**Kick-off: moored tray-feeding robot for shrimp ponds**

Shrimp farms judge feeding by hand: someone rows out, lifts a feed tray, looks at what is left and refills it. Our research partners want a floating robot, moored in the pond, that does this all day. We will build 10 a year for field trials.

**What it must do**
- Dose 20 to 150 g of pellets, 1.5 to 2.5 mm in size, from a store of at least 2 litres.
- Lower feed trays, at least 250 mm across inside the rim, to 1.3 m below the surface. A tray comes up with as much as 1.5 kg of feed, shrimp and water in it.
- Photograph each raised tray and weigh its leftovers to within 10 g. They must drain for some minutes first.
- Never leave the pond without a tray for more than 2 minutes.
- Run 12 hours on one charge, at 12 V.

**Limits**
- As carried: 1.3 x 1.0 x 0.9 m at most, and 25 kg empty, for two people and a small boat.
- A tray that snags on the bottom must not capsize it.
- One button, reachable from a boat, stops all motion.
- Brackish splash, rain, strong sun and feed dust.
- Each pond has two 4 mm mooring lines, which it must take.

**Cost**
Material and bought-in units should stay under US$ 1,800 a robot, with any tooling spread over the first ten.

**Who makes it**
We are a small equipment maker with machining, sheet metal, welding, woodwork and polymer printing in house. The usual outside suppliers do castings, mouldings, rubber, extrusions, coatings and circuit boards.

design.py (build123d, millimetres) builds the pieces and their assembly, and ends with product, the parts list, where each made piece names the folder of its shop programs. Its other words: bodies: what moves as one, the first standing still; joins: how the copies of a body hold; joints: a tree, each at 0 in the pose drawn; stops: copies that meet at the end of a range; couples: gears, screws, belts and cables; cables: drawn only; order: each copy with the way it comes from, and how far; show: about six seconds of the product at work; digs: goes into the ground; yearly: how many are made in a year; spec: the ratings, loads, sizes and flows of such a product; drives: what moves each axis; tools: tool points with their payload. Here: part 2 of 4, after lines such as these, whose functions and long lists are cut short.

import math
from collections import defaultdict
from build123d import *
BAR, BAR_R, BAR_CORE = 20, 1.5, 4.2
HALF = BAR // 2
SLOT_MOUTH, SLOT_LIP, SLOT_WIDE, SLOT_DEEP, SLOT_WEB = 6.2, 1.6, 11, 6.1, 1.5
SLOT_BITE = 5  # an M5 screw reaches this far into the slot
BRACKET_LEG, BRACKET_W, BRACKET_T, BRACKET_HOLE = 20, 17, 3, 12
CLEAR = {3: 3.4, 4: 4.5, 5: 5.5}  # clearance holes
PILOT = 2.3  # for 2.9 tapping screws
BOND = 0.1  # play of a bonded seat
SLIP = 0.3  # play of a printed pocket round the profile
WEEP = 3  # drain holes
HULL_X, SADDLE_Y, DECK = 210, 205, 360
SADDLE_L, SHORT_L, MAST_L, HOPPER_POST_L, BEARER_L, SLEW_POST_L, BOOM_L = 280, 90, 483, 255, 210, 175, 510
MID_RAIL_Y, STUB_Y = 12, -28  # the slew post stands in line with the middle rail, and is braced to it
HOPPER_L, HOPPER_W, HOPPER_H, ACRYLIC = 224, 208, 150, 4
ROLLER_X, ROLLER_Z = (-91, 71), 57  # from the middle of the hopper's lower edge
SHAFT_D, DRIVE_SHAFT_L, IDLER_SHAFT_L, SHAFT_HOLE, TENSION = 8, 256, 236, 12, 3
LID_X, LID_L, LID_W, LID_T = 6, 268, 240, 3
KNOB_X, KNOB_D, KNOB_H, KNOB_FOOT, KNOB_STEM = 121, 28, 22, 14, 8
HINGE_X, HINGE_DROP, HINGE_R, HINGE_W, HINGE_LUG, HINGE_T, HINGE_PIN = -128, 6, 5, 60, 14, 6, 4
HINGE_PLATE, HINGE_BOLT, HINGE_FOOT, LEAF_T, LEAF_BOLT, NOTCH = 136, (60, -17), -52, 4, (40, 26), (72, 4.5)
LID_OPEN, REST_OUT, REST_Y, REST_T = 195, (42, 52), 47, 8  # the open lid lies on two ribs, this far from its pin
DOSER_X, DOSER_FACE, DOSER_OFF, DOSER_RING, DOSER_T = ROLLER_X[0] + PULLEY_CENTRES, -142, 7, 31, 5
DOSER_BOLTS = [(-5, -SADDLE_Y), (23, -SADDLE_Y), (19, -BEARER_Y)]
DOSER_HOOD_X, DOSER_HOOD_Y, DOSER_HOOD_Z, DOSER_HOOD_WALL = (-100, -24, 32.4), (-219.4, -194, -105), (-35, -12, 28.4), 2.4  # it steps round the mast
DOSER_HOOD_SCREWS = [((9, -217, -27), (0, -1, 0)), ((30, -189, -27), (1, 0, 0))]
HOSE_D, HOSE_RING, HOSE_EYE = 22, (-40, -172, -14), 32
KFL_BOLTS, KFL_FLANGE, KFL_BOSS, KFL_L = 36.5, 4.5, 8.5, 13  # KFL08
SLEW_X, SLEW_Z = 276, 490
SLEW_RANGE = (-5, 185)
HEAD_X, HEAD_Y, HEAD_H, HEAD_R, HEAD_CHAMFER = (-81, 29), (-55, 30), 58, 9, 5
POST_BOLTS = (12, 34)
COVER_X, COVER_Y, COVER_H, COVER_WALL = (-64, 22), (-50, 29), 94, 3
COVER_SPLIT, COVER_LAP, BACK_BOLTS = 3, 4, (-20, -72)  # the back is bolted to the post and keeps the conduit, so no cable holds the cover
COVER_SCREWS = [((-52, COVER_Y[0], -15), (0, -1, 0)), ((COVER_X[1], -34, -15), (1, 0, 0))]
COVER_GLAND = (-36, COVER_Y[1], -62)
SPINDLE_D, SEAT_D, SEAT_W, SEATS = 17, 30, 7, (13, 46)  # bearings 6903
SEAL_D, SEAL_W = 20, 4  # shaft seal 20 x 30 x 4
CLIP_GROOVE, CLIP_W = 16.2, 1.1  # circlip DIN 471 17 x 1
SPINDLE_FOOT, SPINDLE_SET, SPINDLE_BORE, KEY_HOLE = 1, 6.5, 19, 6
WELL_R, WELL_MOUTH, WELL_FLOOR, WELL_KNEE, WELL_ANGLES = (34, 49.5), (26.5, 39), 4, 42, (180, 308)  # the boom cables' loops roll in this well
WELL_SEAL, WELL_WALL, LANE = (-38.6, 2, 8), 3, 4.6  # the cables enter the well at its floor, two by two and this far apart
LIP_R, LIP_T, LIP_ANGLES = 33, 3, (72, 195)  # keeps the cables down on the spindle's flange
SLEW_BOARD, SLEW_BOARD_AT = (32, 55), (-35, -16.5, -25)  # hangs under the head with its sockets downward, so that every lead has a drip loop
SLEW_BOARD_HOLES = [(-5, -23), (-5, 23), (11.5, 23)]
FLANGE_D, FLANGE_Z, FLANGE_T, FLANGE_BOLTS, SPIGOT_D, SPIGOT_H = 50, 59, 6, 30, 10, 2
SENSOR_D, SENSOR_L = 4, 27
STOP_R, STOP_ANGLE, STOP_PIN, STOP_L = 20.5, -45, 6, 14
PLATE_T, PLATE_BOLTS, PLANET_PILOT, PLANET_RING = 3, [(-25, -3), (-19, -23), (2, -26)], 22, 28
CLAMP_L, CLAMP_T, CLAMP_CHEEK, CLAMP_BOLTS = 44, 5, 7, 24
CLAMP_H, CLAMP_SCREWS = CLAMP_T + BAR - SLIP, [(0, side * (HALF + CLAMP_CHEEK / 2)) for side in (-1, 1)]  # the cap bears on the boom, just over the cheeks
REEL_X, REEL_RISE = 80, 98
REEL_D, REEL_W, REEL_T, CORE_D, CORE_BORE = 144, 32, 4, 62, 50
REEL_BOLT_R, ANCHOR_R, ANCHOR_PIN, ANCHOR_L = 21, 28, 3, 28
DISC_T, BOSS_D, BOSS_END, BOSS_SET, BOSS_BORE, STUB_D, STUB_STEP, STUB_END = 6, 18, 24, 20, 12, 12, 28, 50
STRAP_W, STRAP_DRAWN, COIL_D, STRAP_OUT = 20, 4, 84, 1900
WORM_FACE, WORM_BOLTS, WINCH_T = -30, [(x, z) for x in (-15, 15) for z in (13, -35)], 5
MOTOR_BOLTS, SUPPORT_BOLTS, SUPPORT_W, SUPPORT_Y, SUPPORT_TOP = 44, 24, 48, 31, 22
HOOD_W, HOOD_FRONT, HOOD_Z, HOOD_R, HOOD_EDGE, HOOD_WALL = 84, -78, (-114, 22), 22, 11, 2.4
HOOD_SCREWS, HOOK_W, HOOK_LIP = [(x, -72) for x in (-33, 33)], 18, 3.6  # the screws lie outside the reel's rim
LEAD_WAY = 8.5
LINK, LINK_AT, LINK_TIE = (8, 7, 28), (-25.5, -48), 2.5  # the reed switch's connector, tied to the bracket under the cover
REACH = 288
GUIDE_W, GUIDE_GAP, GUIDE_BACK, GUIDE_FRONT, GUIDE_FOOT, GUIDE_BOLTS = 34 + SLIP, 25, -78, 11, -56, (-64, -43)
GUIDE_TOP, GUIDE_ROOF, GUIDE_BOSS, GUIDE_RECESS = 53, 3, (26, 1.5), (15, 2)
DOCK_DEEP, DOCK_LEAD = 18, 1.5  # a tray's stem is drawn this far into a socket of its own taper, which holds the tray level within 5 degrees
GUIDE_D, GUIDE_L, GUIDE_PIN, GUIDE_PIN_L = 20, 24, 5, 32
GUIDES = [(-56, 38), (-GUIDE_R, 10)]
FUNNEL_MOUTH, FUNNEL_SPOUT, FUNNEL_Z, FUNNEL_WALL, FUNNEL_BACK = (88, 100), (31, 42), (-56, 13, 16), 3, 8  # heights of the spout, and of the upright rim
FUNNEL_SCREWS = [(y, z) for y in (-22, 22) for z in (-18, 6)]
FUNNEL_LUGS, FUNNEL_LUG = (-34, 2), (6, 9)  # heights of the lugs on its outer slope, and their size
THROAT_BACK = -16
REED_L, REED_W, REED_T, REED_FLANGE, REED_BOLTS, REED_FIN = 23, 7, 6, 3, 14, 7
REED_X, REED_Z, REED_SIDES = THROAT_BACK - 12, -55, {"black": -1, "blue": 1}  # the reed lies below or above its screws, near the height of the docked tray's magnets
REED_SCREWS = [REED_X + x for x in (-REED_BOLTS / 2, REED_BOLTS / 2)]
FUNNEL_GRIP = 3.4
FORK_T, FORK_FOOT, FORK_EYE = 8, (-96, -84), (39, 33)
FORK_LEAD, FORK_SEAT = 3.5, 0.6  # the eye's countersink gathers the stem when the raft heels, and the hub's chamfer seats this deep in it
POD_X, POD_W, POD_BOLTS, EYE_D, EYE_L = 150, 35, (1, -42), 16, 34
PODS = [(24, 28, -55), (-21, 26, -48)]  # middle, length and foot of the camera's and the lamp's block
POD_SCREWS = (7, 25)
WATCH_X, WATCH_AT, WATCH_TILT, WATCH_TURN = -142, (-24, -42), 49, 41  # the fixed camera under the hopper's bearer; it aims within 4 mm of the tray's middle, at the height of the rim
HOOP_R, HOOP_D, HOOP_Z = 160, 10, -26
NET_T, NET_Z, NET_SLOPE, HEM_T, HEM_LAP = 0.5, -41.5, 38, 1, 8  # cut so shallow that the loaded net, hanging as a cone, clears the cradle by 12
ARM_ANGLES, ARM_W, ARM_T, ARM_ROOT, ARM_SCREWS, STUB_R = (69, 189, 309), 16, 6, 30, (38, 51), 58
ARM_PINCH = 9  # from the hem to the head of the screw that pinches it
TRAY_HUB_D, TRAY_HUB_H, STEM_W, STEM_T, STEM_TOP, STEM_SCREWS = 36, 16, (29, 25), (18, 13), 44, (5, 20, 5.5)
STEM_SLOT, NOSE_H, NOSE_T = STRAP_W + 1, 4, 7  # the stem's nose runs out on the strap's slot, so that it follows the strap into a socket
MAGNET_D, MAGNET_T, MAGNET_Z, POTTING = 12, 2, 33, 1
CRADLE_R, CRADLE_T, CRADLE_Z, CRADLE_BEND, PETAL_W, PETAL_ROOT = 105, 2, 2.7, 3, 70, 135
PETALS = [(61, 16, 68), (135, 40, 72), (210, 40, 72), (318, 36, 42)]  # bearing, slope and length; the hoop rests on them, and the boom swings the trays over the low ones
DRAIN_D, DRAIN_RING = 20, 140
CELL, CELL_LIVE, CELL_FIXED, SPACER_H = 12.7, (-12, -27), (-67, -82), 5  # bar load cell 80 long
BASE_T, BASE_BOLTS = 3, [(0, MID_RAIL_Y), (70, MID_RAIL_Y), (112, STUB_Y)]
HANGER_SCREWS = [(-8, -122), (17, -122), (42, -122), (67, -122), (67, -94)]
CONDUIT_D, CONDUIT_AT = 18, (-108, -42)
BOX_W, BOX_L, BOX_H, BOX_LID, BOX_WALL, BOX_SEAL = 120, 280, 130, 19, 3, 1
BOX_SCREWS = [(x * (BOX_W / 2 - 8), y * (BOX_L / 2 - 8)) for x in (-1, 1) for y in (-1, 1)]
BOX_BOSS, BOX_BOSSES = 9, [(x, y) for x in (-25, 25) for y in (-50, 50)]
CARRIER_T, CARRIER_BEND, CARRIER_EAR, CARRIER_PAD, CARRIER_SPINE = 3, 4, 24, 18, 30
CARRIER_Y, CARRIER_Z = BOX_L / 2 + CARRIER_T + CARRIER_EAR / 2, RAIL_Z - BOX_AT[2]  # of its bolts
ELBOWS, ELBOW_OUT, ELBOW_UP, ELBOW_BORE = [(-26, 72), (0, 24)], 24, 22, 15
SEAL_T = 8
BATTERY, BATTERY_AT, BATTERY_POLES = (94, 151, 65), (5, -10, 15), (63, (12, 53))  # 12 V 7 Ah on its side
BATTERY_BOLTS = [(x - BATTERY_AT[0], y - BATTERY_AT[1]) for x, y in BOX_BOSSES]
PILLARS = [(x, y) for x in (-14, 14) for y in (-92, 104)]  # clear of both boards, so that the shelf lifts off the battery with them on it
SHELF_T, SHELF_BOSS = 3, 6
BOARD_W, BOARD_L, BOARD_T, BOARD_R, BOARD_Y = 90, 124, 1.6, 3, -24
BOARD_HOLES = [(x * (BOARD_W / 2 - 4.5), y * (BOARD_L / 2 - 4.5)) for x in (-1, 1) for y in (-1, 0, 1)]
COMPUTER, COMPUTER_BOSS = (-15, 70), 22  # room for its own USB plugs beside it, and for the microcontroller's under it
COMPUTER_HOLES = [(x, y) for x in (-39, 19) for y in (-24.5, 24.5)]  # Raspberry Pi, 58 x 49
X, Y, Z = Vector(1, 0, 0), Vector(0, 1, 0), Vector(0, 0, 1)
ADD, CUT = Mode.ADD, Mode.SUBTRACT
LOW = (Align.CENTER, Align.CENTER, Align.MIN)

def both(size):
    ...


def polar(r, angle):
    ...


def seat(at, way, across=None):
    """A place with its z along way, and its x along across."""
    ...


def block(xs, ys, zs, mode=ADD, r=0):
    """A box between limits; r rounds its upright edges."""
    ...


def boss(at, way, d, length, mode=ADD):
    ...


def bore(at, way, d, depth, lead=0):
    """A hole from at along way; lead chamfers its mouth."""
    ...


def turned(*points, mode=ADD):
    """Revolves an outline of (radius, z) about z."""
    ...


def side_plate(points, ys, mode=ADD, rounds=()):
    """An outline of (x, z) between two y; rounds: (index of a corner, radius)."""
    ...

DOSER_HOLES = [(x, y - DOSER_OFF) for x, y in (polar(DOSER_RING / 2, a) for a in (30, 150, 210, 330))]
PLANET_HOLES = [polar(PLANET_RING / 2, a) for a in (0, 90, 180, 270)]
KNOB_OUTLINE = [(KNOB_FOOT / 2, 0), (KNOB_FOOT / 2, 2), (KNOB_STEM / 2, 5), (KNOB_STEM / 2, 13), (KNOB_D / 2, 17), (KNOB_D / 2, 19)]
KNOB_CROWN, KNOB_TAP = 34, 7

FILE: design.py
def make_knob():
    with BuildPart() as knob:
        with BuildSketch(Plane.XZ):
            with BuildLine():
                Polyline((0, KNOB_H), (0, 0), *KNOB_OUTLINE)
                RadiusArc(KNOB_OUTLINE[-1], (0, KNOB_H), -KNOB_CROWN)
            make_face()
        revolve(axis=Axis.Z)
        bore((0, 0, 0), Z, 4, KNOB_TAP)
        bore((0, 0, 0), Z, 3.3, KNOB_TAP + 3)
    return knob.part


HINGE_BACK = -HOPPER_L / 2 - HINGE_X  # from the pin to the wall


def make_hinge_block():
    """Its ribs take the open lid far from the pin, and its bolts lie near the hopper's corners."""
    face = HINGE_BACK - HINGE_T
    near, far = [Vector(polar(HINGE_DROP + LID_T, LID_OPEN + 90)) + Vector(polar(out, LID_OPEN)) for out in REST_OUT]
    with BuildPart() as hinge:
        block((face, HINGE_BACK), both(HINGE_PLATE), (HINGE_FOOT, -HINGE_DROP - 0.5))
        fillet(hinge.edges().filter_by(Axis.X), 4)
        for y in (-HINGE_W / 2, HINGE_W / 2 - HINGE_LUG):
            side_plate([(-HINGE_R, -HINGE_R), (face, -HINGE_R), (face, -8), (HINGE_BACK, -8), (HINGE_BACK, 1), (3, HINGE_R), (-HINGE_R, HINGE_R)], (y, y + HINGE_LUG), rounds=[(0, 4.9), (6, 4.9)])
        for y in both(2 * REST_Y):
            side_plate([(face, -12), (near.X, near.Y), (far.X, far.Y), (far.X, far.Y - 6), (face, HINGE_FOOT)], (y - REST_T / 2, y + REST_T / 2), rounds=[(3, 3)])
        bore((0, -HINGE_W / 2, 0), Y, HINGE_PIN + BOND, HINGE_W, 0.4)
        for y in both(2 * HINGE_BOLT[0]):
            bore((HINGE_BACK, y, HINGE_BOLT[1]), -X, CLEAR[4], HINGE_T)
    return hinge.part


def make_hinge_leaf():
    knuckle, eye = HINGE_W - 2 * HINGE_LUG - 0.6, HINGE_PIN + 0.3
    with BuildPart() as leaf:
        side_plate([(-HINGE_R, -HINGE_R), (HINGE_R, -HINGE_R), (HINGE_R + 3, HINGE_DROP - LEAF_T), (LEAF_BOLT[0], HINGE_DROP - LEAF_T), (LEAF_BOLT[0], HINGE_DROP), (-1, HINGE_DROP), (-HINGE_R, 2)], both(knuckle), rounds=[(0, 4.9), (1, 5)])
        block((HINGE_BACK + 2, LEAF_BOLT[0] + 8), both(NOTCH[0] - 6), (HINGE_DROP - LEAF_T, HINGE_DROP), r=2)
        bore((0, -knuckle / 2, 0), Y, eye, knuckle, 0.4)
        side_plate([(0, 0), polar(eye / 2, -130), (0, -0.7 * eye), polar(eye / 2, -50)], both(knuckle), CUT)  # teardrop
        for y in both(2 * LEAF_BOLT[1]):
            bore((LEAF_BOLT[0], y, HINGE_DROP), -Z, CLEAR[4], LEAF_T)
    return leaf.part


def make_doser_bracket():
    """From the motor's shaft on the hopper's middle plane: a foot on stub and bearer, a face for the motor, an eye for the hose."""
    floor = BAR - ROLLER_Z
    xs = (DOSER_OFF - 23, DOSER_OFF + 23)
    ring_x, ring_y, ring_z = HOSE_RING
    with BuildPart() as bracket:
        block(xs, (-SADDLE_Y - 12, -HOPPER_W / 2 - 1), (floor, floor + DOSER_T), r=3)
        side_plate([(xs[0], floor), (xs[1], floor), (xs[1], 22), (xs[0], 22)], (DOSER_FACE, DOSER_FACE + DOSER_T), rounds=[(2, 18), (3, 18)])
        for x in (xs[0], xs[1] - 3):
            with BuildSketch(Plane.YZ.offset(x)):
                Polygon((DOSER_FACE, floor), (DOSER_FACE, floor + 26), (DOSER_FACE - 40, floor + DOSER_T), (DOSER_FACE - 40, floor), align=None)
            extrude(amount=3, dir=X)
        for at, way in DOSER_HOOD_SCREWS:  # lugs for the hood
            with Locations(seat(Vector(at) - Vector(way) * 5, way, Z)):
                Box(14, 12, 10)
            bore(at, -Vector(way), PILOT, 8)
        ys = [ring_y + y for y in both(HOSE_EYE)]
        block((ring_x, xs[0]), ys, (floor, floor + DOSER_T))
        block((ring_x, ring_x + 8), ys, (floor, ring_z))
        boss((ring_x, ring_y, ring_z), X, HOSE_EYE, 8)
        block((ring_x, ring_x + 8), (ring_y - 4, ring_y + 4), (ring_z, ring_z + HOSE_EYE / 2))
        bore((ring_x + 4, ring_y, ring_z), Z, 1.7, HOSE_EYE / 2)  # this screw's tip catches in a groove of the hose
        bore((ring_x, ring_y, ring_z), X, HOSE_D + 0.3, 8, 0.6)
        bore((0, DOSER_FACE, 0), Y, 12.4, DOSER_T, 0.4)
        for z, x in DOSER_HOLES:
            bore((-x, DOSER_FACE, z), Y, CLEAR[3], DOSER_T)
        for x, y in DOSER_BOLTS:
            bore((x, y, floor), Z, CLEAR[5], DOSER_T)
    return bracket.part


def make_doser_hood():
    """Covers motor, plug and timing belt, from the bracket's origin; open below and toward the hopper, and shorter on the left, where the hose comes in."""
    (left, step, right), (front, notch, rear), (low, eave, top), wall = DOSER_HOOD_X, DOSER_HOOD_Y, DOSER_HOOD_Z, DOSER_HOOD_WALL
    with BuildPart() as hood:
        for inset, mode in ((0, ADD), (wall, CUT)):
            for x, y in ((left, notch), (step, front)):
                block((x + inset, right - inset), (y + inset, rear + inset), (low, top - inset), mode)
        block((left, step), (notch, rear), (low, eave), CUT)
        for at, way in DOSER_HOOD_SCREWS:
            bore(at, way, 3.3, wall)
    return hood.part


def make_camera_holder():
    """Hangs from its screw, turned toward the scale; the camera looks at the middle of the tray on the cradle."""
    (x, z), side = WATCH_AT, HALF + 5
    look = Vector(math.sin(math.radians(WATCH_TILT)), 0, -math.cos(math.radians(WATCH_TILT)))
    with BuildPart() as holder:
        block((x - 7, 8), (-HALF, side), (-5, 0))
        block((x - 7, x + 7), (side - 7, side), (z, 0))
        with BuildSketch(Plane.XZ.offset(-side)):
            with Locations((x, z)):
                RectangleRounded(BAR + 2, 12, 3, rotation=WATCH_TILT)
        extrude(amount=side + 11)
        bore(Vector(x, 0, z) + look * 6, -look, EYE_D + BOND, 26, 0.5)
        bore((0, 0, 0), -Z, CLEAR[5], 5)
    return holder.part


# ================================================================ Slew unit
POST_X = HULL_X - SLEW_X
SENSORS = [polar(STOP_R, STOP_ANGLE + a) for a in (0, 180)]
STOP_FLOOR = FLANGE_Z + FLANGE_T - STOP_L - 0.6
SEAT_FIT = SEAT_D - 0.08  # presses on the outer rings and the seal
KEY_HOLES = [(way * out + Z * SPINDLE_SET, way) for way, out in ((X, HEAD_X[1]), (Y, HEAD_Y[1]))]  # for the spindle's set screws


SLEW_BOARD_PLACE = seat(SLEW_BOARD_AT, -Z, X)
SLEW_PILLARS = [(SLEW_BOARD_PLACE * Pos(x, y)).position for x, y in SLEW_BOARD_HOLES]


def loop_well():
    """Wide where the loops stand, and narrow at the top, where they come out on to the spindle's flange."""
    (inner, outer), end = WELL_R, HEAD_X[1] - WELL_WALL
    with BuildPart() as well:
        with BuildSketch(Plane.XZ.rotated((0, 0, WELL_ANGLES[0]))):
            Polygon((inner, WELL_FLOOR), (outer, WELL_FLOOR), (outer, WELL_KNEE), (WELL_MOUTH[1], HEAD_H), (WELL_MOUTH[0], HEAD_H), (inner, WELL_KNEE), align=None)
        revolve(axis=Axis.Z, revolution_arc=WELL_ANGLES[1] - WELL_ANGLES[0])
        side_plate([(end, 0), (outer, 0), (outer, HEAD_H), (end - HEAD_CHAMFER, HEAD_H), (end, HEAD_H - 2 * HEAD_CHAMFER)], HEAD_Y, CUT)
    return well.part


def make_slew_head():
    """Sits on the slew post and holds the spindle's bearings."""
    (low, high), (seal_x, seal_y, seal_z) = SEATS, WELL_SEAL
    with BuildPart() as head:
        block(HEAD_X, HEAD_Y, (0, HEAD_H), r=HEAD_R)
        chamfer(head.edges().group_by(Axis.Z)[-1], HEAD_CHAMFER)
        # socket for the post, and a pocket that saves plastic
        block((POST_X - HALF, POST_X + HALF + SLIP), [MID_RAIL_Y + y for y in both(BAR + SLIP)], (0, DECK + SLEW_POST_L - SLEW_Z), CUT)
        block((-75, -56), (-36, -12), (0, HEAD_H - 8), CUT, r=4)
        # the well for the boom cables drains at both ends; they enter it from behind, through a sealing insert
        add(loop_well(), mode=CUT)
        block((HEAD_X[0], 1 - WELL_R[1]), (-2 - WEEP, -2), (WELL_FLOOR, WELL_FLOOR + WEEP), CUT)
        block((0, HEAD_X[1]), (-38 - WEEP, -38), (WELL_FLOOR, WELL_FLOOR + WEEP), CUT)
        boss((seal_x, 0, seal_z), Y, ELBOW_BORE + 2 * WELL_WALL, seal_y + SEAL_T)
        for at in SLEW_PILLARS:
            boss(at, Z, 7, -at.Z)
            bore(at, Z, PILOT, 10)
        block([seal_x + x for x in both(ELBOW_BORE + 4)], (seal_y + SEAL_T, COVER_Y[1] - COVER_WALL), (0, seal_z + ELBOW_BORE / 2 + 2), CUT)
        bore((seal_x, seal_y + SEAL_T, seal_z), -Y, ELBOW_BORE, SEAL_T, 0.5)
        bore(WELL_SEAL, -Y, ELBOW_BORE - 2, seal_y)
        for z in POST_BOLTS:
            bore((HEAD_X[0], MID_RAIL_Y, z), X, CLEAR[5], 6)
        # seats for both bearings and the seal
        bore((0, 0, 0), Z, SEAT_D - 3, HEAD_H)
        bore((0, 0, 0), Z, SEAT_FIT, low + SEAT_W, 0.5)
        bore((0, 0, HEAD_H), -Z, SEAT_FIT, HEAD_H - high, 0.5)
        for at, way in KEY_HOLES:
            bore(at, -way, KEY_HOLE, at.dot(way), 0.4)
        for x, y in PLANET_HOLES:
            bore((x, y, 0), Z, 7, 2.5)
        for x, y in PLATE_BOLTS:
            bore((x, y, 0), Z, 4, 7.5)
        # the stop pin's groove ends the slew; a switch looks up at each working position
        with BuildSketch(Plane.XY.offset(STOP_FLOOR)):
            SlotArc(CenterArc((0, 0), STOP_R, STOP_ANGLE + SLEW_RANGE[0] + 0.8, SLEW_RANGE[1] - SLEW_RANGE[0] - 1.6), STOP_PIN + 0.6)
        extrude(amount=HEAD_H - STOP_FLOOR, mode=CUT)
        block(both(3), (STOP_R, HEAD_Y[1]), (STOP_FLOOR, STOP_FLOOR + 2), CUT)  # drain
        for x, y in SENSORS:
            bore((x, y, 0), Z, SENSOR_D + BOND, HEAD_H)
        # lugs for the motor cover
        for at, way in COVER_SCREWS:
            with Locations(seat(Vector(at) - Vector(way) * (COVER_WALL + 4), way, Z) * Pos(4, 0, 0)):
                Box(22, 11, 8)
            bore(at, -Vector(way), PILOT, COVER_WALL + 8)
    return head.part


COVER_NOTCH = (POST_X + HALF + 1, -HALF - 1)  # for the post


def slew_case(inset, floor):
    """The outline that cover and back share, from a height up to the head."""
    (x0, x1), (y0, y1) = [(a + inset, b - inset) for a, b in (COVER_X, COVER_Y)]
    notch = (COVER_NOTCH[0] + inset, COVER_NOTCH[1] - inset)
    with BuildPart() as case:
        with BuildSketch(Plane.XY.offset(floor)) as plan:
            Polygon((x0, y0), (x1, y0), (x1, y1), (notch[0], y1), notch, (x0, notch[1]), align=None)
            fillet(plan.vertices().sort_by_distance((x1, y1, 0))[0], x1 - 0.5)
            fillet(plan.vertices().group_by(Axis.Y)[0], 5 - inset)
        extrude(amount=-floor)
    return case.part


def behind_seam(play, mode):
    """Where the back stands: it butts against the cover's left wall, and laps inside its right one."""
    left, lap, rear = COVER_X[0] + COVER_WALL + SLIP - play, COVER_X[1] - COVER_WALL / 2 - SLIP / 2 + play, COVER_Y[1] + 1
    front, split, floor = COVER_NOTCH[1] - COVER_WALL - 1, COVER_SPLIT - play, COVER_WALL - COVER_H + SLIP - play
    with BuildSketch(Plane.XY.offset(floor)) as plan:
        Polygon((left, front), (0, front), (0, split), (lap, split), (lap, split + COVER_LAP), (HEAD_X[1], split + COVER_LAP), (HEAD_X[1], rear), (left, rear), align=None)
    extrude(plan.sketch, amount=-floor, mode=mode)


def make_slew_cover():
    """Front, sides and floor; two screws free it, and it slides off forward."""
    with BuildPart() as cover:
        add(slew_case(0, -COVER_H))
        add(slew_case(COVER_WALL, COVER_WALL - COVER_H), mode=CUT)
        behind_seam(SLIP, CUT)
        for at, way in COVER_SCREWS:
            bore(at, -Vector(way), 3.3, COVER_WALL)
        bore((-20, -34, -COVER_H), Z, 4, COVER_WALL)  # drain
    return cover.part


def make_slew_back():
    """Closes the cover from behind, and takes the conduit's gland."""
    floor = COVER_WALL - COVER_H + SLIP
    with BuildPart() as back:
        add(slew_case(0, -COVER_H))
        add(slew_case(COVER_WALL, -COVER_H), mode=CUT)
        behind_seam(0, Mode.INTERSECT)
        block((POST_X - HALF, COVER_NOTCH[0]), (MID_RAIL_Y + HALF, COVER_Y[1]), (floor, 0))
        for z in BACK_BOLTS:
            bore((POST_X, COVER_Y[1], z), -Y, CLEAR[5], HALF)
        bore(COVER_GLAND, -Y, 20.4, COVER_WALL)
    return back.part


def make_slew_board():
    with BuildPart() as board:
        with BuildSketch():
            RectangleRounded(*SLEW_BOARD, BOARD_R)
            with Locations(*SLEW_BOARD_HOLES):
                Circle(1.6, mode=CUT)
        extrude(amount=BOARD_T)
    return board.part


def make_motor_plate():
    with BuildPart() as plate:
        with BuildSketch() as plan:
            Polygon((-30, -31), (9, -31), (9, -16), (18.3, -6.5), (18.3, 18.3), (-6.5, 18.3), (-17, 8), (-30, 8), align=None)
            fillet(plan.vertices().sort_by_distance((20, 20, 0))[0], 18)
            fillet(plan.vertices().group_by(Axis.X)[0] + plan.vertices().sort_by_distance((9, -31, 0))[:1], 4)
            Circle(PLANET_PILOT / 2 + 0.1, mode=CUT)
            with Locations(*PLANET_HOLES, *PLATE_BOLTS):
                Circle(CLEAR[3] / 2, mode=CUT)
        extrude(amount=PLATE_T)
    return plate.part


SPINDLE_FIT, STOP_SEAT = SPINDLE_D - 0.02, STOP_PIN - 0.03  # the boom's moment turns with the inner rings, so the spindle slides through them by hand
FLANGE_TOP = FLANGE_Z + FLANGE_T


def make_spindle():
    r, groove = SPINDLE_FIT / 2, SEATS[0] - CLIP_W
    with BuildPart() as spindle:
        turned((0, SPINDLE_FOOT), (r - 0.5, SPINDLE_FOOT), (r, SPINDLE_FOOT + 0.5), (r, groove), (CLIP_GROOVE / 2, groove), (CLIP_GROOVE / 2, SEATS[0]), (r, SEATS[0]),
               (r, SEATS[1] + SEAT_W), (SEAL_D / 2 - 0.3, SEATS[1] + SEAT_W), (SEAL_D / 2, SEATS[1] + SEAT_W + 0.6), (SEAL_D / 2, FLANGE_Z), (FLANGE_D / 2 - 0.5, FLANGE_Z), (FLANGE_D / 2, FLANGE_Z + 0.5),
               (FLANGE_D / 2, FLANGE_TOP - 0.5), (FLANGE_D / 2 - 0.5, FLANGE_TOP), (SPIGOT_D / 2, FLANGE_TOP), (SPIGOT_D / 2, FLANGE_TOP + SPIGOT_H - 0.5), (SPIGOT_D / 2 - 0.5, FLANGE_TOP + SPIGOT_H), (0, FLANGE_TOP + SPIGOT_H))
        bore((0, 0, SPINDLE_FOOT), Z, SHAFT_D, SPINDLE_BORE, 0.4)
        for way in (X, Y):
            bore((0, 0, SPINDLE_SET), way, 5, r)
        for x in both(FLANGE_BOLTS):
            bore((x, 0, FLANGE_Z), Z, 5, FLANGE_T)
        bore((*SENSORS[0], FLANGE_Z), Z, STOP_SEAT, FLANGE_T)
    return spindle.part


def make_boom_clamp():
    """The boom is bolted against the front cheek; the play is at the rear one."""
    with BuildPart() as clamp:
        block(both(CLAMP_L), both(BAR + 2 * CLAMP_CHEEK), (0, CLAMP_H))
        boss((0, 0, 0), Z, FLANGE_D, CLAMP_H, Mode.INTERSECT)
        Cylinder(LIP_R, LIP_T, LIP_ANGLES[1] - LIP_ANGLES[0], (0, 0, LIP_ANGLES[0]), align=None)
        with BuildSketch(Plane.YZ):
            Polygon((-HALF, CLAMP_T), (HALF + SLIP, CLAMP_T), (HALF + SLIP, CLAMP_H - 1), (HALF + SLIP + 0.5, CLAMP_H), (-HALF - 0.5, CLAMP_H), (-HALF, CLAMP_H - 1), align=None)
        extrude(amount=CLAMP_L, both=True, mode=CUT)
        bore((0, 0, 0), Z, SPIGOT_D + 0.2, CLAMP_T, 0.4)
        for x in both(FLANGE_BOLTS):
            bore((x, 0, CLAMP_T), -Z, CLEAR[5], CLAMP_T, 2.85)
        for x in both(CLAMP_BOLTS):
            bore((x, -HALF, CLAMP_T + HALF), -Y, CLEAR[5], CLAMP_CHEEK)
        for x, y in CLAMP_SCREWS:
            bore((x, y, CLAMP_H), -Z, PILOT, 10)
    return clamp.part


def make_clamp_cap():
    with BuildPart() as cap:
        side_plate([(-CLAMP_L / 2, 0), (CLAMP_L / 2, 0), (CLAMP_L / 2, CLAMP_T), (-CLAMP_L / 2, CLAMP_T)], both(BAR + 2 * CLAMP_CHEEK), rounds=[(2, 4), (3, 4)])
        boss((0, 0, 0), Z, FLANGE_D, CLAMP_T, Mode.INTERSECT)
        for x, y in CLAMP_SCREWS:
            bore((x, y, 0), Z, 3.3, CLAMP_T)
    return cap.part


# ================================================================ Winch
REEL_BOLTS = [polar(REEL_BOLT_R, a) for a in (30, 150, 270)]
REEL_GRIP = (REEL_W - DISC_T) / 2


def make_reel_half():
    """A flange with half the core; the strap's sewn loop lies in the pocket, round a pin."""
    with BuildPart() as half:
        turned((CORE_BORE / 2, 0), (REEL_D / 2 - 0.5, 0), (REEL_D / 2, 0.5), (REEL_D / 2, REEL_T - 1.2), (REEL_D / 2 - 4, REEL_T), (CORE_D / 2, REEL_T), (CORE_D / 2, REEL_W / 2), (CORE_BORE / 2, REEL_W / 2))
        for x, y in REEL_BOLTS:
            boss((x, y, 0), Z, 9, REEL_GRIP)
            bore((x, y, 0), Z, CLEAR[3], REEL_GRIP)
        block((ANCHOR_R - 5, CORE_D), both(7), (REEL_T + 1, REEL_W / 2), CUT)
        boss((ANCHOR_R, 0, 0), Z, 8, REEL_T + 1)
        bore((ANCHOR_R, 0, REEL_T + 1), -Z, ANCHOR_PIN + 0.2, REEL_T + 1 - (REEL_W - ANCHOR_L) / 2 + 0.2)
    return half.part


DISC_D, STUB_FIT = CORE_BORE - 0.3, SHAFT_D - 0.02
DISC_HOLES = [polar(REEL_BOLT_R, a) for a in range(30, 360, 60)]


def make_reel_hub():
    """The motor's shaft enters at -z; the stub runs in the flange bearing."""
    t = DISC_T / 2
    with BuildPart() as hub:
        turned((0, -BOSS_END), (BOSS_D / 2 - 0.5, -BOSS_END), (BOSS_D / 2, 0.5 - BOSS_END), (BOSS_D / 2, -t), (DISC_D / 2 - 0.5, -t), (DISC_D / 2, 0.5 - t), (DISC_D / 2, t - 0.5), (DISC_D / 2 - 0.5, t),
               (STUB_D / 2, t), (STUB_D / 2, STUB_STEP), (STUB_FIT / 2, STUB_STEP), (STUB_FIT / 2, STUB_END - 0.5), (STUB_FIT / 2 - 0.5, STUB_END), (0, STUB_END))
        bore((0, 0, -BOSS_END), Z, SHAFT_D, BOSS_BORE, 0.4)
        bore((0, 0, -BOSS_SET), Y, 4, BOSS_D / 2)
        for x, y in DISC_HOLES:
            bore((x, y, -t), Z, 3, DISC_T)
    return hub.part


def make_winch_bracket():
    """Carries the gearmotor and closes its cover; the block lies against the boom."""
    w, (low, high), top = HOOD_W / 2 - 3, HOOD_Z, HALF - REEL_RISE
    with BuildPart() as bracket:
        side_plate([(-w, low), (w, low), (w, high - 1), (-w, high - 1)], (WORM_FACE, WORM_FACE + WINCH_T), rounds=[(0, 3), (1, 3), (2, 14), (3, 14)])
        block(both(MOTOR_BOLTS + 16), (WORM_FACE + WINCH_T, -HALF), (top - BAR, top + WINCH_T))
        block(both(MOTOR_BOLTS + 16), (-HALF, -4), (top, top + WINCH_T))
        bore((0, WORM_FACE, 0), Y, 14, WINCH_T, 0.4)
        for x, z in WORM_BOLTS:
            bore((x, WORM_FACE, z), Y, CLEAR[4], WINCH_T)
        for x, z in HOOD_SCREWS:
            bore((x, WORM_FACE, z), Y, 3.3, WINCH_T)
        for x in both(MOTOR_BOLTS):
            bore((x, WORM_FACE, -REEL_RISE), Y, CLEAR[5], -HALF - WORM_FACE)
        plate = WORM_FACE, WORM_FACE + WINCH_T
        block((-w, LEAD_WAY - w), plate, (low, -REEL_RISE), CUT)  # the leads are laid in from the side with their plugs on
        block(both(HOOK_W + 2 * SLIP), plate, (high - HOOD_WALL, high), CUT)  # for the cover's hook
        for side in (-1, 1):
            block(sorted(LINK_AT[0] + side * (LINK[0] / 2 + out) for out in (0, 2)), plate, [LINK_AT[1] + z for z in both(LINK_TIE + 1)], CUT)
    return bracket.part


def make_reel_support():
    w, top, outer = SUPPORT_W / 2, HALF - REEL_RISE, SUPPORT_Y + WINCH_T
    with BuildPart() as support:
        side_plate([(-w, top), (w, top), (w, SUPPORT_TOP), (-w, SUPPORT_TOP)], (SUPPORT_Y, outer), rounds=[(2, 15), (3, 15)])
        with BuildSketch(Plane.YZ):
            Polygon((4, top), (HALF, top), (HALF, top - BAR), (HALF + WINCH_T, top - BAR), (HALF + WINCH_T, top), (outer, top), (outer, top + 16), (SUPPORT_Y, top + 16), (SUPPORT_Y - 10, top + 6), (4, top + 6), align=None)
        extrude(amount=w, both=True)
        bore((0, SUPPORT_Y, 0), Y, STUB_D + 2, WINCH_T, 0.5)
        for x in both(KFL_BOLTS):
            bore((x, SUPPORT_Y, 0), Y, CLEAR[4], WINCH_T)
        for x in both(SUPPORT_BOLTS):
            bore((x, HALF, -REEL_RISE), Y, CLEAR[5], WINCH_T)
    return support.part


def hood_body(inset):
    with BuildPart() as body:
        block(both(HOOD_W - 2 * inset), (HOOD_FRONT + inset, WORM_FACE + 12 - inset), (HOOD_Z[0] + inset, HOOD_Z[1] - inset), r=HOOD_R - inset)
        fillet(body.edges().group_by(Axis.Z)[-1], HOOD_EDGE - inset)
    return body.part


def make_winch_cover():
    """Hangs on the bracket by a hook, and is held by two screws below the reel."""
    top, behind = HOOD_Z[1], WORM_FACE + WINCH_T + SLIP
    with BuildPart() as cover:
        add(hood_body(0))
        add(hood_body(HOOD_WALL), mode=CUT)
        for x, z in HOOD_SCREWS:
            block(sorted((x - math.copysign(4, x), math.copysign(HOOD_W / 2, x))), (WORM_FACE - 11, WORM_FACE), (z - 4, z + 4))
            bore((x, WORM_FACE, z), -Y, PILOT, 9.5)
        add(hood_body(0), mode=Mode.INTERSECT)
        block(both(HOOD_W), (WORM_FACE, 0), HOOD_Z, CUT)
        block(both(HOOK_W), (WORM_FACE, behind), (top - HOOD_WALL, top))
        block(both(HOOK_W), (behind, behind + HOOD_WALL), (top - HOOD_WALL - HOOK_LIP, top))
        bore((0, HOOD_FRONT + 10, HOOD_Z[0]), Z, 4, HOOD_WALL)  # drain
    return cover.part


# ================================================================ Boom ends
def stem_size(sizes, z):
    """Half the width or thickness of a tray's stem, at a height above the hub's middle."""
    return (sizes[0] + (sizes[1] - sizes[0]) * (z - TRAY_HUB_H / 2) / (STEM_TOP - TRAY_HUB_H / 2)) / 2

def stem_body():
    """A cone with two tapered flats, bevelled to a nose at its tip."""
    rows = TRAY_HUB_H / 2, STEM_TOP - NOSE_H
    flat, cone = [[*[(stem_size(sizes, z), z) for z in rows], (tip / 2, STEM_TOP)] for sizes, tip in ((STEM_T, NOSE_T), (STEM_W, STEM_SLOT))]
    with BuildPart() as stem:
        side_plate(flat + [(-x, z) for x, z in flat[::-1]], both(TRAY_HUB_D))
        turned((0, TRAY_HUB_H / 2), *cone, (0, STEM_TOP), mode=Mode.INTERSECT)
    return stem.part


def dock_socket(foot, height, lead=DOCK_LEAD):
    """Takes a tray's stem from this height of it on. It is round, so that the tray docks however its strap has twisted."""
    mouth, waist, top = [stem_size(STEM_W, height + z) + SLIP for z in (0, lead, DOCK_DEEP)]
    turned((0, foot), (mouth + lead, foot), (waist, foot + lead), (top, foot + DOCK_DEEP), (0, foot + DOCK_DEEP), mode=CUT)


def make_guide_head():
    """Sleeves the boom's end; the strap runs under one roller, over the other and down the throat, whose foot is a socket for the tray's stem."""
    back, front, foot, sleeve = GUIDE_BACK, GUIDE_FRONT, GUIDE_FOOT, HALF + 5
    end, roof = BOOM_L / 2 - REACH, GUIDE_FOOT + DOCK_DEEP
    with BuildPart() as head:
        side_plate([(back, -sleeve), (THROAT_BACK, -sleeve), (THROAT_BACK, foot), (front, foot), (front, 26), (-36, 26), (-44, GUIDE_TOP), (-70, GUIDE_TOP), (back, sleeve)], both(GUIDE_W), rounds=[(1, 4), (5, 10), (6, 10), (7, 10)])
        block((front - 4, front), both(2 * FUNNEL_SCREWS[-1][0] + 10), (FUNNEL_SCREWS[0][1] - 6, FUNNEL_SCREWS[-1][1] + 6))
        side_plate([(back - 1, sleeve), (end + 5, sleeve), (end + 5, -6), (-4, -10), (-3, roof), (3, roof), (4, -10), (4, 60), (back - 1, 60)], both(GUIDE_GAP), CUT)
        dock_socket(GUIDE_FOOT, STEM_TOP - DOCK_DEEP)
        # a boss round the upper roller's pin on each cheek, and a recess for the bolts' heads on one
        for side in (-1, 1):
            with Locations(seat((GUIDES[0][0], side * GUIDE_W / 2, GUIDES[0][1]), Y * side)):
                Cone(GUIDE_BOSS[0] / 2, GUIDE_BOSS[0] / 2 - GUIDE_BOSS[1], GUIDE_BOSS[1], align=LOW)
        with BuildSketch(Plane.XZ.offset(GUIDE_W / 2)):
            with Locations((sum(GUIDE_BOLTS) / 2, 0)):
                SlotCenterToCenter(GUIDE_BOLTS[1] - GUIDE_BOLTS[0], GUIDE_RECESS[0])
        extrude(amount=-GUIDE_RECESS[1], mode=CUT)
        # bridges tie the cheeks over the upper roller and by the funnel
        block((GUIDES[0][0] - 6, GUIDES[0][0] + 4), both(GUIDE_GAP), (GUIDE_TOP - GUIDE_ROOF, GUIDE_TOP))
        block((-1.5, 4), both(GUIDE_GAP), (26 - GUIDE_ROOF, 26))
        block((back, end), both(BAR + SLIP), both(BAR + SLIP), CUT)
        block((end, end + 3), both(4), (-sleeve, HALF), CUT)  # way for the reed switch's lead
        with Locations(seat((back, 0, 0), X, Y)):
            Box(BAR + 1.4, BAR + 1.4, 2, mode=CUT)  # lead-in
        for x in GUIDE_BOLTS:
            bore((x, -GUIDE_W / 2, 0), Y, CLEAR[5], GUIDE_W)
        for (x, z), wide in zip(GUIDES, (GUIDE_W + 2 * GUIDE_BOSS[1], GUIDE_W)):
            bore((x, -wide / 2, z), Y, GUIDE_PIN + BOND, wide, 0.4)
        for y, z in FUNNEL_SCREWS:
            bore((front, y, z), -X, 3.3, 4)
            bore((front - FUNNEL_GRIP, y, z), -X, 5.9, 4 - FUNNEL_GRIP)
        # fin for the reed switch
        low, high, out = REED_Z - 4.5, REED_Z + 4.5, REED_X - REED_L / 2
        side_plate([(THROAT_BACK, high + REED_BOLTS), (out, high), (out, low), (THROAT_BACK + low - foot, low), (THROAT_BACK, foot)], (REED_T / 2, REED_T / 2 + REED_FIN))
        for x in REED_SCREWS:
            bore((x, REED_T / 2, REED_Z), Y, PILOT, REED_FIN)
    return head.part


def make_funnel():
    with BuildPart() as funnel:
        for z in FUNNEL_LUGS:
            part = (z - FUNNEL_Z[0]) / (FUNNEL_Z[1] - FUNNEL_Z[0])
            long, wide = [low + part * (high - low) for low, high in zip(FUNNEL_SPOUT, FUNNEL_MOUTH)]
            x, (thick, high) = GUIDE_FRONT + long, FUNNEL_LUG
            for y in both(wide - 26):
                side_plate([(x - high, z - high / 2), (x + thick / 2, z - high / 2), (x + thick, z), (x + thick, z + high / 2 + 4), (x - high, z + high / 2 + 4)], (y - thick / 2, y + thick / 2))
        for wall, back, mode in ((0, 0, ADD), (FUNNEL_WALL, FUNNEL_BACK, CUT)):
            for z, (long, wide), r in zip(FUNNEL_Z, (FUNNEL_SPOUT, FUNNEL_MOUTH, FUNNEL_MOUTH), (5, 11, 11)):
                with BuildSketch(Plane.XY.offset(z)):
                    with Locations((GUIDE_FRONT + back, 0)):
                        RectangleRounded(long - back - 1.2 * wall, wide - 2 * wall, r - wall, align=(Align.MIN, Align.CENTER))
            loft(ruled=True, mode=mode)
        # squares the spout's lip
        block((GUIDE_FRONT + FUNNEL_BACK, GUIDE_FRONT + FUNNEL_SPOUT[0] - 2.2), both(FUNNEL_SPOUT[1] - 2 * FUNNEL_WALL + 1), (FUNNEL_Z[0], FUNNEL_Z[0] + 2), CUT, r=2)
        dock_socket(GUIDE_FOOT, STEM_TOP - DOCK_DEEP)  # the head's socket runs out in the back wall
        for y, z in FUNNEL_SCREWS:
            bore((GUIDE_FRONT, y, z), X, PILOT, FUNNEL_BACK - 0.8)
    return funnel.part


GUIDE_BORE = GUIDE_PIN + 0.1


def make_guide_roller():
    with BuildPart() as roller:
        Cylinder(GUIDE_D / 2, GUIDE_L)
        chamfer(roller.edges().filter_by(GeomType.CIRCLE), 0.8)
        bore((0, 0, GUIDE_L / 2), -Z, GUIDE_BORE, GUIDE_L)
    return roller.part


def make_docking_fork():
    """Its eye has the taper of the tray's stem: it rights the rising tray, whose hub then seats against it."""
    low, high = FORK_FOOT
    near, far = GUIDE_W / 2, GUIDE_W / 2 + FORK_T
    with BuildPart() as fork:
        with BuildSketch(Plane.XZ.offset(-far)):
            with BuildLine():
                Polyline((-53, -42), (-45, -34), (-45, -HALF), (-73, -HALF), (-73, HALF), (-6, HALF), (-6, -44), (-36, -44))
                ThreePointArc((-36, -44), (-26, -67), (-5, -79))
                Polyline((-5, -79), (18, -57), (40, -57), (40, -60), (15, high - 2), (15, low), (-13, low))
                ThreePointArc((-13, low), (-42, -76), (-53, -42))
            make_face()
            with Locations(*[(x, 0) for x in GUIDE_BOLTS]):
                Circle(CLEAR[5] / 2, mode=CUT)
        extrude(amount=FORK_T)
        block((-13, 15), (0, near), FORK_FOOT)
        turned((0, low), (FORK_EYE[0] / 2, low), (FORK_EYE[0] / 2, high), (FORK_EYE[1] / 2, low + DOCK_DEEP), (0, low + DOCK_DEEP))
        dock_socket(low, TRAY_HUB_H / 2, FORK_LEAD)
    return fork.part


def make_sensor_mount():
    """Hangs under the boom, with a block each for the camera and the lamp."""
    with BuildPart() as mount:
        block((POD_BOLTS[1] - 8, PODS[0][0]), both(BAR), (-5, 0), r=3)
        block((PODS[1][0], PODS[0][0]), (POD_W / 2 - 7, POD_W / 2 - 1), (-45, -37))
        for x, long, foot in PODS:
            block((x - long / 2, x + long / 2), both(POD_W), (foot, 0), r=3)
            bore((x, 0, foot), Z, EYE_D + 0.3, EYE_L - 2, 0.5)
            block((x - 3.5, x + 3.5), (-POD_W / 2, 3.5), (foot + EYE_L - 2, -4), CUT)  # cable way
            for z in POD_SCREWS:
                bore((x, POD_W / 2, foot + z), -Y, CLEAR[3], POD_W / 2)
                bore((x, POD_W / 2, foot + z), -Y, 4, 6)
        for x in POD_BOLTS:
            bore((x, 0, 0), -Z, CLEAR[5], 5)
    return mount.part


# ================================================================ Trays
def make_tray_hub():
    """Three stubs for the arms, and a tapered stem whose slot holds the strap; nothing stands out of the stem."""
    low, (spread, height, sunk) = -TRAY_HUB_H / 2, STEM_SCREWS
    with BuildPart() as hub:
        Cylinder(TRAY_HUB_D / 2, TRAY_HUB_H)
        chamfer(hub.edges().group_by(Axis.Z)[-1], 0.5)
        with BuildSketch(Plane.XY.offset(low)):
            for angle in ARM_ANGLES:
                with Locations(Rot(0, 0, angle)):
                    RectangleRounded(STUB_R, ARM_W, 2, align=(Align.MIN, Align.CENTER))
        extrude(amount=-low)
        root, tip = STEM_T[0] / 2, STEM_T[1] / 2
        add(stem_body())
        block(both(STRAP_DRAWN + 0.2), both(STEM_SLOT), (height - 5, STEM_TOP), CUT)
        for y in both(2 * spread):
            bore((-root, y, height), X, PILOT, 2 * root)
            bore((-root, y, height), X, 5.9, root - sunk)
        for side in (-1, 1):
            bore((side * root, 0, MAGNET_Z), -X * side, MAGNET_D + BOND, root - tip + MAGNET_T + POTTING)
        for angle in ARM_ANGLES:
            for r in ARM_SCREWS:
                bore((*polar(r, angle), low), Z, PILOT, -low)
    return hub.part


HEM_R = HOOP_D / 2 + HEM_T


def make_tray_arm():
    """Its hook opens inward, so the hoop is caught once all three are screwed to the hub."""
    tip, jaw = HOOP_R + HEM_R + 5, HOOP_Z + HEM_R
    with BuildPart() as arm:
        side_plate([(ARM_ROOT, 0), (STUB_R + 4, 0), (HOOP_R - 12, jaw), (HOOP_R - 4, jaw), (HOOP_R - 4, jaw - 2 * HEM_R - 4), (tip, jaw - 2 * HEM_R - 4), (tip, jaw + 6), (HOOP_R + 2, 8), (STUB_R, ARM_T), (ARM_ROOT, ARM_T)],
                   both(ARM_W), rounds=[(5, 7), (7, 5)])
        side_plate([(100, -1), (HOOP_R - 12, jaw + 8), (HOOP_R - 8, 1)], both(ARM_W), CUT, rounds=[(0, 0.8), (1, 2), (2, 2)])
        block((tip, HOOP_R + HEM_R + ARM_PINCH), both(ARM_W), (HOOP_Z - 4, HOOP_Z + 4))
        bore((HOOP_R, 0, HOOP_Z), X, PILOT, HEM_R + ARM_PINCH)
        bore((HOOP_R, -ARM_W / 2, HOOP_Z), Y, 2 * HEM_R, ARM_W)
        block((HOOP_R - 5, HOOP_R), both(ARM_W), (HOOP_Z - HEM_R, jaw), CUT)
        for r in ARM_SCREWS:
            bore((r, 0, 0), Z, 3.3, ARM_T)
    return arm.part


def make_hoop():
    """Solid rod, butt-welded to a ring: it takes no water, so the tray's tare stays the same, and its weight sinks the tray level."""
    with BuildPart() as hoop:
        Torus(HOOP_R, HOOP_D / 2)
    return hoop.part


def hem_point(r, angle):
    return Vector(HOOP_R, 0) + Vector(polar(r, angle))


def make_hem():
    """Binding tape round the hoop; the net is sewn on to its lap."""
    lap = Vector(polar(-HEM_LAP, NET_SLOPE))
    inner, outer = [[hem_point(r, a) for a in (90 + NET_SLOPE, 0, -190)] for r in (HOOP_D / 2, HEM_R)]
    with BuildPart() as hem:
        with BuildSketch(Plane.XZ):
            with BuildLine():
                ThreePointArc(*inner)
                ThreePointArc(*outer)
                Line(inner[2], outer[2])
                Polyline(inner[0], inner[0] + lap, outer[0] + lap, outer[0])
            make_face()
        revolve(axis=Axis.Z)
    return hem.part


def net_line(grow, top):
    """The net's section from the middle outward, grow above its underside: floor, foot of the side, rim at the height top."""
    floor, on_hem = NET_Z - HOOP_Z + grow, hem_point(HEM_R + grow, 90 + NET_SLOPE)
    return [(0, floor), *[(on_hem.X + (z - on_hem.Y) / math.tan(math.radians(NET_SLOPE)), z) for z in (floor, top)]]


NET_RIM = hem_point(HEM_R, 90 + NET_SLOPE).Y


def make_net():
    with BuildPart() as net:
        turned(*net_line(0, NET_RIM), *net_line(NET_T, NET_RIM)[::-1])
    return net.part


# ================================================================ Scale
def cradle_plan(lengths):
    """The cradle's flat middle, with a tongue out to each of these radii."""
    with BuildSketch() as plan:
        Circle(CRADLE_R)
        for (angle, _, _), length in zip(PETALS, lengths):
            with Locations(Rot(0, 0, angle)):
                Rectangle(length, PETAL_W, align=(Align.MIN, Align.CENTER))
        with PolarLocations(DRAIN_RING / 2, 6):
            Circle(DRAIN_D / 2, mode=CUT)
        with Locations(*[(0, y) for y in CELL_LIVE]):
            Circle(CLEAR[4] / 2, mode=CUT)
    return plan.sketch


def make_cradle():
    with BuildPart() as cradle:
        extrude(cradle_plan([PETAL_ROOT] * len(PETALS)), amount=CRADLE_T)
        for angle, slope, length in PETALS:
            centre, run = Vector(PETAL_ROOT, CRADLE_T + CRADLE_BEND), Vector(polar(length, slope))
            inner, outer = [[centre + Vector(polar(r, a - 90)) for a in (0, slope / 2, slope)] for r in (CRADLE_BEND, CRADLE_BEND + CRADLE_T)]
            with BuildSketch(Plane.XZ.rotated((0, 0, angle))):
                with BuildLine():
                    ThreePointArc(*inner)
                    Polyline(inner[2], inner[2] + run, outer[2] + run, outer[2])
                    ThreePointArc(*outer)
                    Line(outer[0], inner[0])
                make_face()
            extrude(amount=PETAL_W / 2, both=True)
    return cradle.part


CELL_TOP = CRADLE_Z - SPACER_H


def make_scale_base():
    """Bolts under the deck, and is stiff enough to keep the loaded cradle off it."""
    with BuildPart() as base:
        with BuildSketch() as plan:
            Polygon((-18, -130), (78, -130), (78, -62), (124, -40), (124, 22), (-18, 22), align=None)
            fillet(plan.vertices(), 5)
            for spots, d in (([(0, y) for y in CELL_FIXED], CLEAR[4]), (BASE_BOLTS, CLEAR[5]), (HANGER_SCREWS, CLEAR[3])):
                with Locations(*spots):
                    Circle(d / 2, mode=CUT)
        extrude(amount=BASE_T)
    return base.part


def make_scale_spacer():
    with BuildPart() as spacer:
        block(both(24), (CELL_LIVE[1] - 6, CELL_LIVE[0] + 10), (0, SPACER_H), r=3)
        for y in CELL_LIVE:
            bore((0, y, 0), Z, CLEAR[4], SPACER_H)
    return spacer.part


def make_conduit_hanger():
    """Holds the black conduit under the scale, clear of the water."""
    y, z = CONDUIT_AT[0], CONDUIT_AT[1] + BAR + BASE_T
    xs = (HANGER_SCREWS[0][0] - 6, HANGER_SCREWS[-1][0] + 6)
    with BuildPart() as hanger:
        block(xs, (HANGER_SCREWS[0][1] - 5, y), (-7, 0))
        block((xs[1] - 12, xs[1]), (y, HANGER_SCREWS[-1][1] + 5), (-7, 0))
        block((20, 36), (y - 13, y + 13), (z, 0))
        boss((20, y, z), X, 26, 16)
        bore((20, y, z), X, CONDUIT_D + 1.5, 16, 0.6)
        for x, y in HANGER_SCREWS:
            bore((x, y, 0), -Z, PILOT, 7)
    return hanger.part


# ================================================================ Under and inside the enclosure
CARRIER_ROOT = BOX_W / 2 - CARRIER_T - CARRIER_BEND  # where its ears begin to bend
CARRIER_RISE = CARRIER_Z - CARRIER_BEND  # from the end of the bend to the bolt


def carrier_plan(ear):
    """The carrier's floor, with its two ears out to this x."""
    pad, end = BOX_L / 2 - CARRIER_PAD, CARRIER_Y + CARRIER_EAR / 2
    left, right, relief = -BOX_W / 2, BOX_W / 2 - 1, CARRIER_ROOT - CARRIER_T
    half = [(CARRIER_SPINE / 2, pad), (right, pad), (right, BOX_L / 2), (relief, BOX_L / 2), (relief, end - CARRIER_EAR), (ear, end - CARRIER_EAR), (ear, end),
            (0, end), (left, BOX_L / 2), (left, pad), (-CARRIER_SPINE / 2, pad)]
    with BuildSketch() as plan:
        Polygon(*half, *[(x, -y) for x, y in half[::-1]], align=None)
        fillet([v for v in plan.vertices() if abs(v.Y) == pad or v.X == left], 4)
        fillet([v for v in plan.vertices() if v.X == relief], 1)
        with Locations(*BOX_SCREWS):
            Circle(CLEAR[4] / 2, mode=CUT)
    return plan.sketch


def make_enclosure_carrier():
    """Screwed to the enclosure's corner pillars from below, and hung on the left rail by two ears."""
    centre, rise = Vector(CARRIER_ROOT, CARRIER_T + CARRIER_BEND), Vector(0, CARRIER_RISE + HALF)
    inner, outer = [[centre + Vector(polar(r, a)) for a in (-90, -45, 0)] for r in (CARRIER_BEND, CARRIER_BEND + CARRIER_T)]
    with BuildPart() as carrier:
        extrude(carrier_plan(CARRIER_ROOT), amount=CARRIER_T)
        for y in both(2 * CARRIER_Y):
            with BuildSketch(Plane.XZ.offset(y)):
                with BuildLine():
                    ThreePointArc(*inner)
                    Polyline(inner[2], inner[2] + rise, outer[2] + rise, outer[2])
                    ThreePointArc(*outer)
                    Line(outer[0], inner[0])
                make_face()
            extrude(amount=CARRIER_EAR / 2, both=True)
            bore((BOX_W / 2, -y, CARRIER_T + CARRIER_Z), -X, CLEAR[5], CARRIER_T)
    return carrier.part


def make_battery_cradle():
    """The battery lies on z = 0, between four pillars that carry the shelf."""
    w, long, high = BATTERY
    floor = BOX_BOSS - BATTERY_AT[2]
    with BuildPart() as cradle:
        block(both(w + 6), both(long + 7), (floor, 6), r=4)
        block(both(2 * PILLARS[-1][0] + 12), (PILLARS[0][1] - 5, PILLARS[-1][1] + 5), (floor, 6), r=2)
        block(both(w + 0.6), both(long + 1), (0, 6), CUT)
        block(both(w - 16), both(long - 14), (floor + 3, 0), CUT, r=4)
        block(both(w - 24), (BATTERY_BOLTS[0][1] + 10, BATTERY_BOLTS[1][1] - 10), (floor, 0), CUT, r=6)
        for x, y in PILLARS:
            block((x - 6, x + 6), (y - 5, y + 5), (6, high), r=2)
            bore((x, y, high), -Z, PILOT, 12)
        for x, y in BATTERY_BOLTS:
            bore((x, y, floor), Z, CLEAR[4], 3)
    return cradle.part


def make_board_shelf():
    """Holds the battery down and carries both boards."""
    with BuildPart() as shelf:
        block(both(BOARD_W + 2), (PILLARS[0][1] - 5, PILLARS[-1][1] + 5), (0, SHELF_T), r=4)
        block((COMPUTER[0] - 43, 0), (COMPUTER[1] - 29, COMPUTER[1] + 29), (0, SHELF_T), r=3)
        for holes, (u, v), d, high, pilot in ((BOARD_HOLES, (0, BOARD_Y), 7, SHELF_BOSS, PILOT), (COMPUTER_HOLES, COMPUTER, 6, COMPUTER_BOSS, 1.7)):
            for x, y in holes:
                boss((u + x, v + y, SHELF_T), Z, d, high)
                bore((u + x, v + y, SHELF_T + high), -Z, pilot, SHELF_T + SHELF_BOSS)
        for x, y in PILLARS:
            bore((x, y, 0), Z, 3.3, SHELF_T)
        for y in (-52, 4):
            block(both(56), (y - 18, y + 18), (0, SHELF_T), CUT, r=5)
    return shelf.part


def make_controller_board():
    with BuildPart() as board:
        with BuildSketch():
            RectangleRounded(BOARD_W, BOARD_L, BOARD_R)
            with Locations(*BOARD_HOLES):
                Circle(1.6, mode=CUT)
        extrude(amount=BOARD_T)
    return board.part


# ================================================================ Where each copy goes, and in which order
PLACES, BODIES, JOINS, JOINTS = defaultdict(list), defaultdict(list), [], []


def numbers(vector):
    return [round(v, 4) for v in Vector(vector)]


class Stage:
    """A run of assembly steps. Places and ways are given from its origin, and copies join its body unless told otherwise."""

    def __init__(self, origin=Location(), body="raft", steps=None):
        self.origin, self.body, self.steps = origin, body, [] if steps is None else steps

    def at(self, place=Location(), body=None):
        """The same run of steps, seen from another place."""
        return Stage(self.origin * place, body or self.body, self.steps)

    def aside(self, place=Location(), body=None):
        """A group that is built on the bench."""
        return Stage(self.origin * place, body or self.body)

    def point(self, at):
        return numbers((self.origin * Pos(Vector(at))).position)

    def way(self, way):
        return numbers(Vector(self.point(way)) - self.origin.position)

    def copy(self, name, place=Location(), body=None):
        PLACES[name].append(self.origin * place)
        BODIES[body or self.body].append(f"{name}-{len(PLACES[name])}")
        return BODIES[body or self.body][-1]

    def step(self, copies, way=None, travel=30, **words):
        move = {"from": self.way(way), "travel": travel} if way and self.steps else {}
        self.steps.append({"put": copies, **move, **words})

    def put(self, name, place=Location(), way=None, travel=30, body=None, **words):
        copy = self.copy(name, place, body)
        self.step([copy], way, travel, **words)
        return copy

    def fit(self, name, group, way, travel):
        self.steps.append({"group": name, "steps": group.steps})
        self.step(["@" + name], way, travel)

    def drive(self, name, spots, way, travel=30, body=None, across=None):
        """Screws, nuts, pins and the like that all come from one way."""
        copies = [self.copy(name, seat(at, way, across), body) for at in spots]
        self.step(copies, way, travel)
        return copies

    def reach_in(self, name, at, way, lift, then, far=130):
        """A nut or washer that goes round a corner: it comes along then, and sits down over the last lift."""
        self.put(name, seat(at, way, then), path=[self.way(way * lift), self.way(then * far)])

    def slot_nuts(self, spots, out, along):
        """Hammer nuts drop into the slot under each spot and make a quarter turn."""
        for at in spots:
            turn = {"at": self.point(at), "axis": self.way(out), "angle": 90}
            self.put("Hammer nut", seat(Vector(at) - out * SLOT_LIP, out, along), out, 8, turn=turn)

    def slot_screws(self, spots, out, grip):
        length = grip + SLOT_BITE
        self.drive(f"Screw M5x{length}", [Vector(at) + out * grip for at in spots], out, length + 25)

    def bar(self, name, start, along, way):
        return self.put(name, seat(start, along, -Z if along.Z == 0 else X), way, 2 * BAR)

    def bracket(self, corner, u, v):
        """Fills the corner between two bars that run along u and v."""
        legs = [(Vector(corner) + along * BRACKET_HOLE, out, along) for along, out in ((u, v), (v, u))]
        for at, out, along in legs:
            self.slot_nuts([at], out, along)
        self.put("Corner bracket", seat(corner, v, u), (u + v).normalized(), BAR)
        for at, out, along in legs:
            self.slot_screws([at], out, BRACKET_T)

    def hinge(self, name, on, moves, at, axis, **words):
        JOINTS.append({"name": name, "type": "hinge", "on": on, "moves": moves, "at": self.point(at), "axis": self.way(axis), **words})

    def flange_bearing(self, at, out, across, body, wall=None):
        """A KFL08 slides over its shaft and is bolted into a nut plate by screws that lock themselves, or to lock nuts behind a wall of this thickness."""
        place = seat(at, out, across)
        self.step([self.copy("Flange bearing", place), self.copy("Flange bearing ring", place, body)], out, BAR)
        bolts = [Vector(at) + across * x for x in both(KFL_BOLTS)]
        self.drive("Screw M4x16" if wall else "Patch screw M4x16", [at + out * KFL_FLANGE for at in bolts], out, 18)
        for bolt, end in zip(bolts, (-1, 1) if wall else ()):
            for name, deep in (("Washer M4", wall), ("Lock nut M4", wall + 0.8)):
                self.reach_in(name, bolt - out * deep, -out, 16.3 - KFL_FLANGE - deep, across * end, 60)
        side = out.cross(across)
        self.drive("Set screw M3x4", [Vector(at) + out * (KFL_L - 2.2) + side * (SHAFT_D / 2 + 4)], side, 5, body)


def copies(name, piece):
    return [place * piece for place in PLACES[name]]
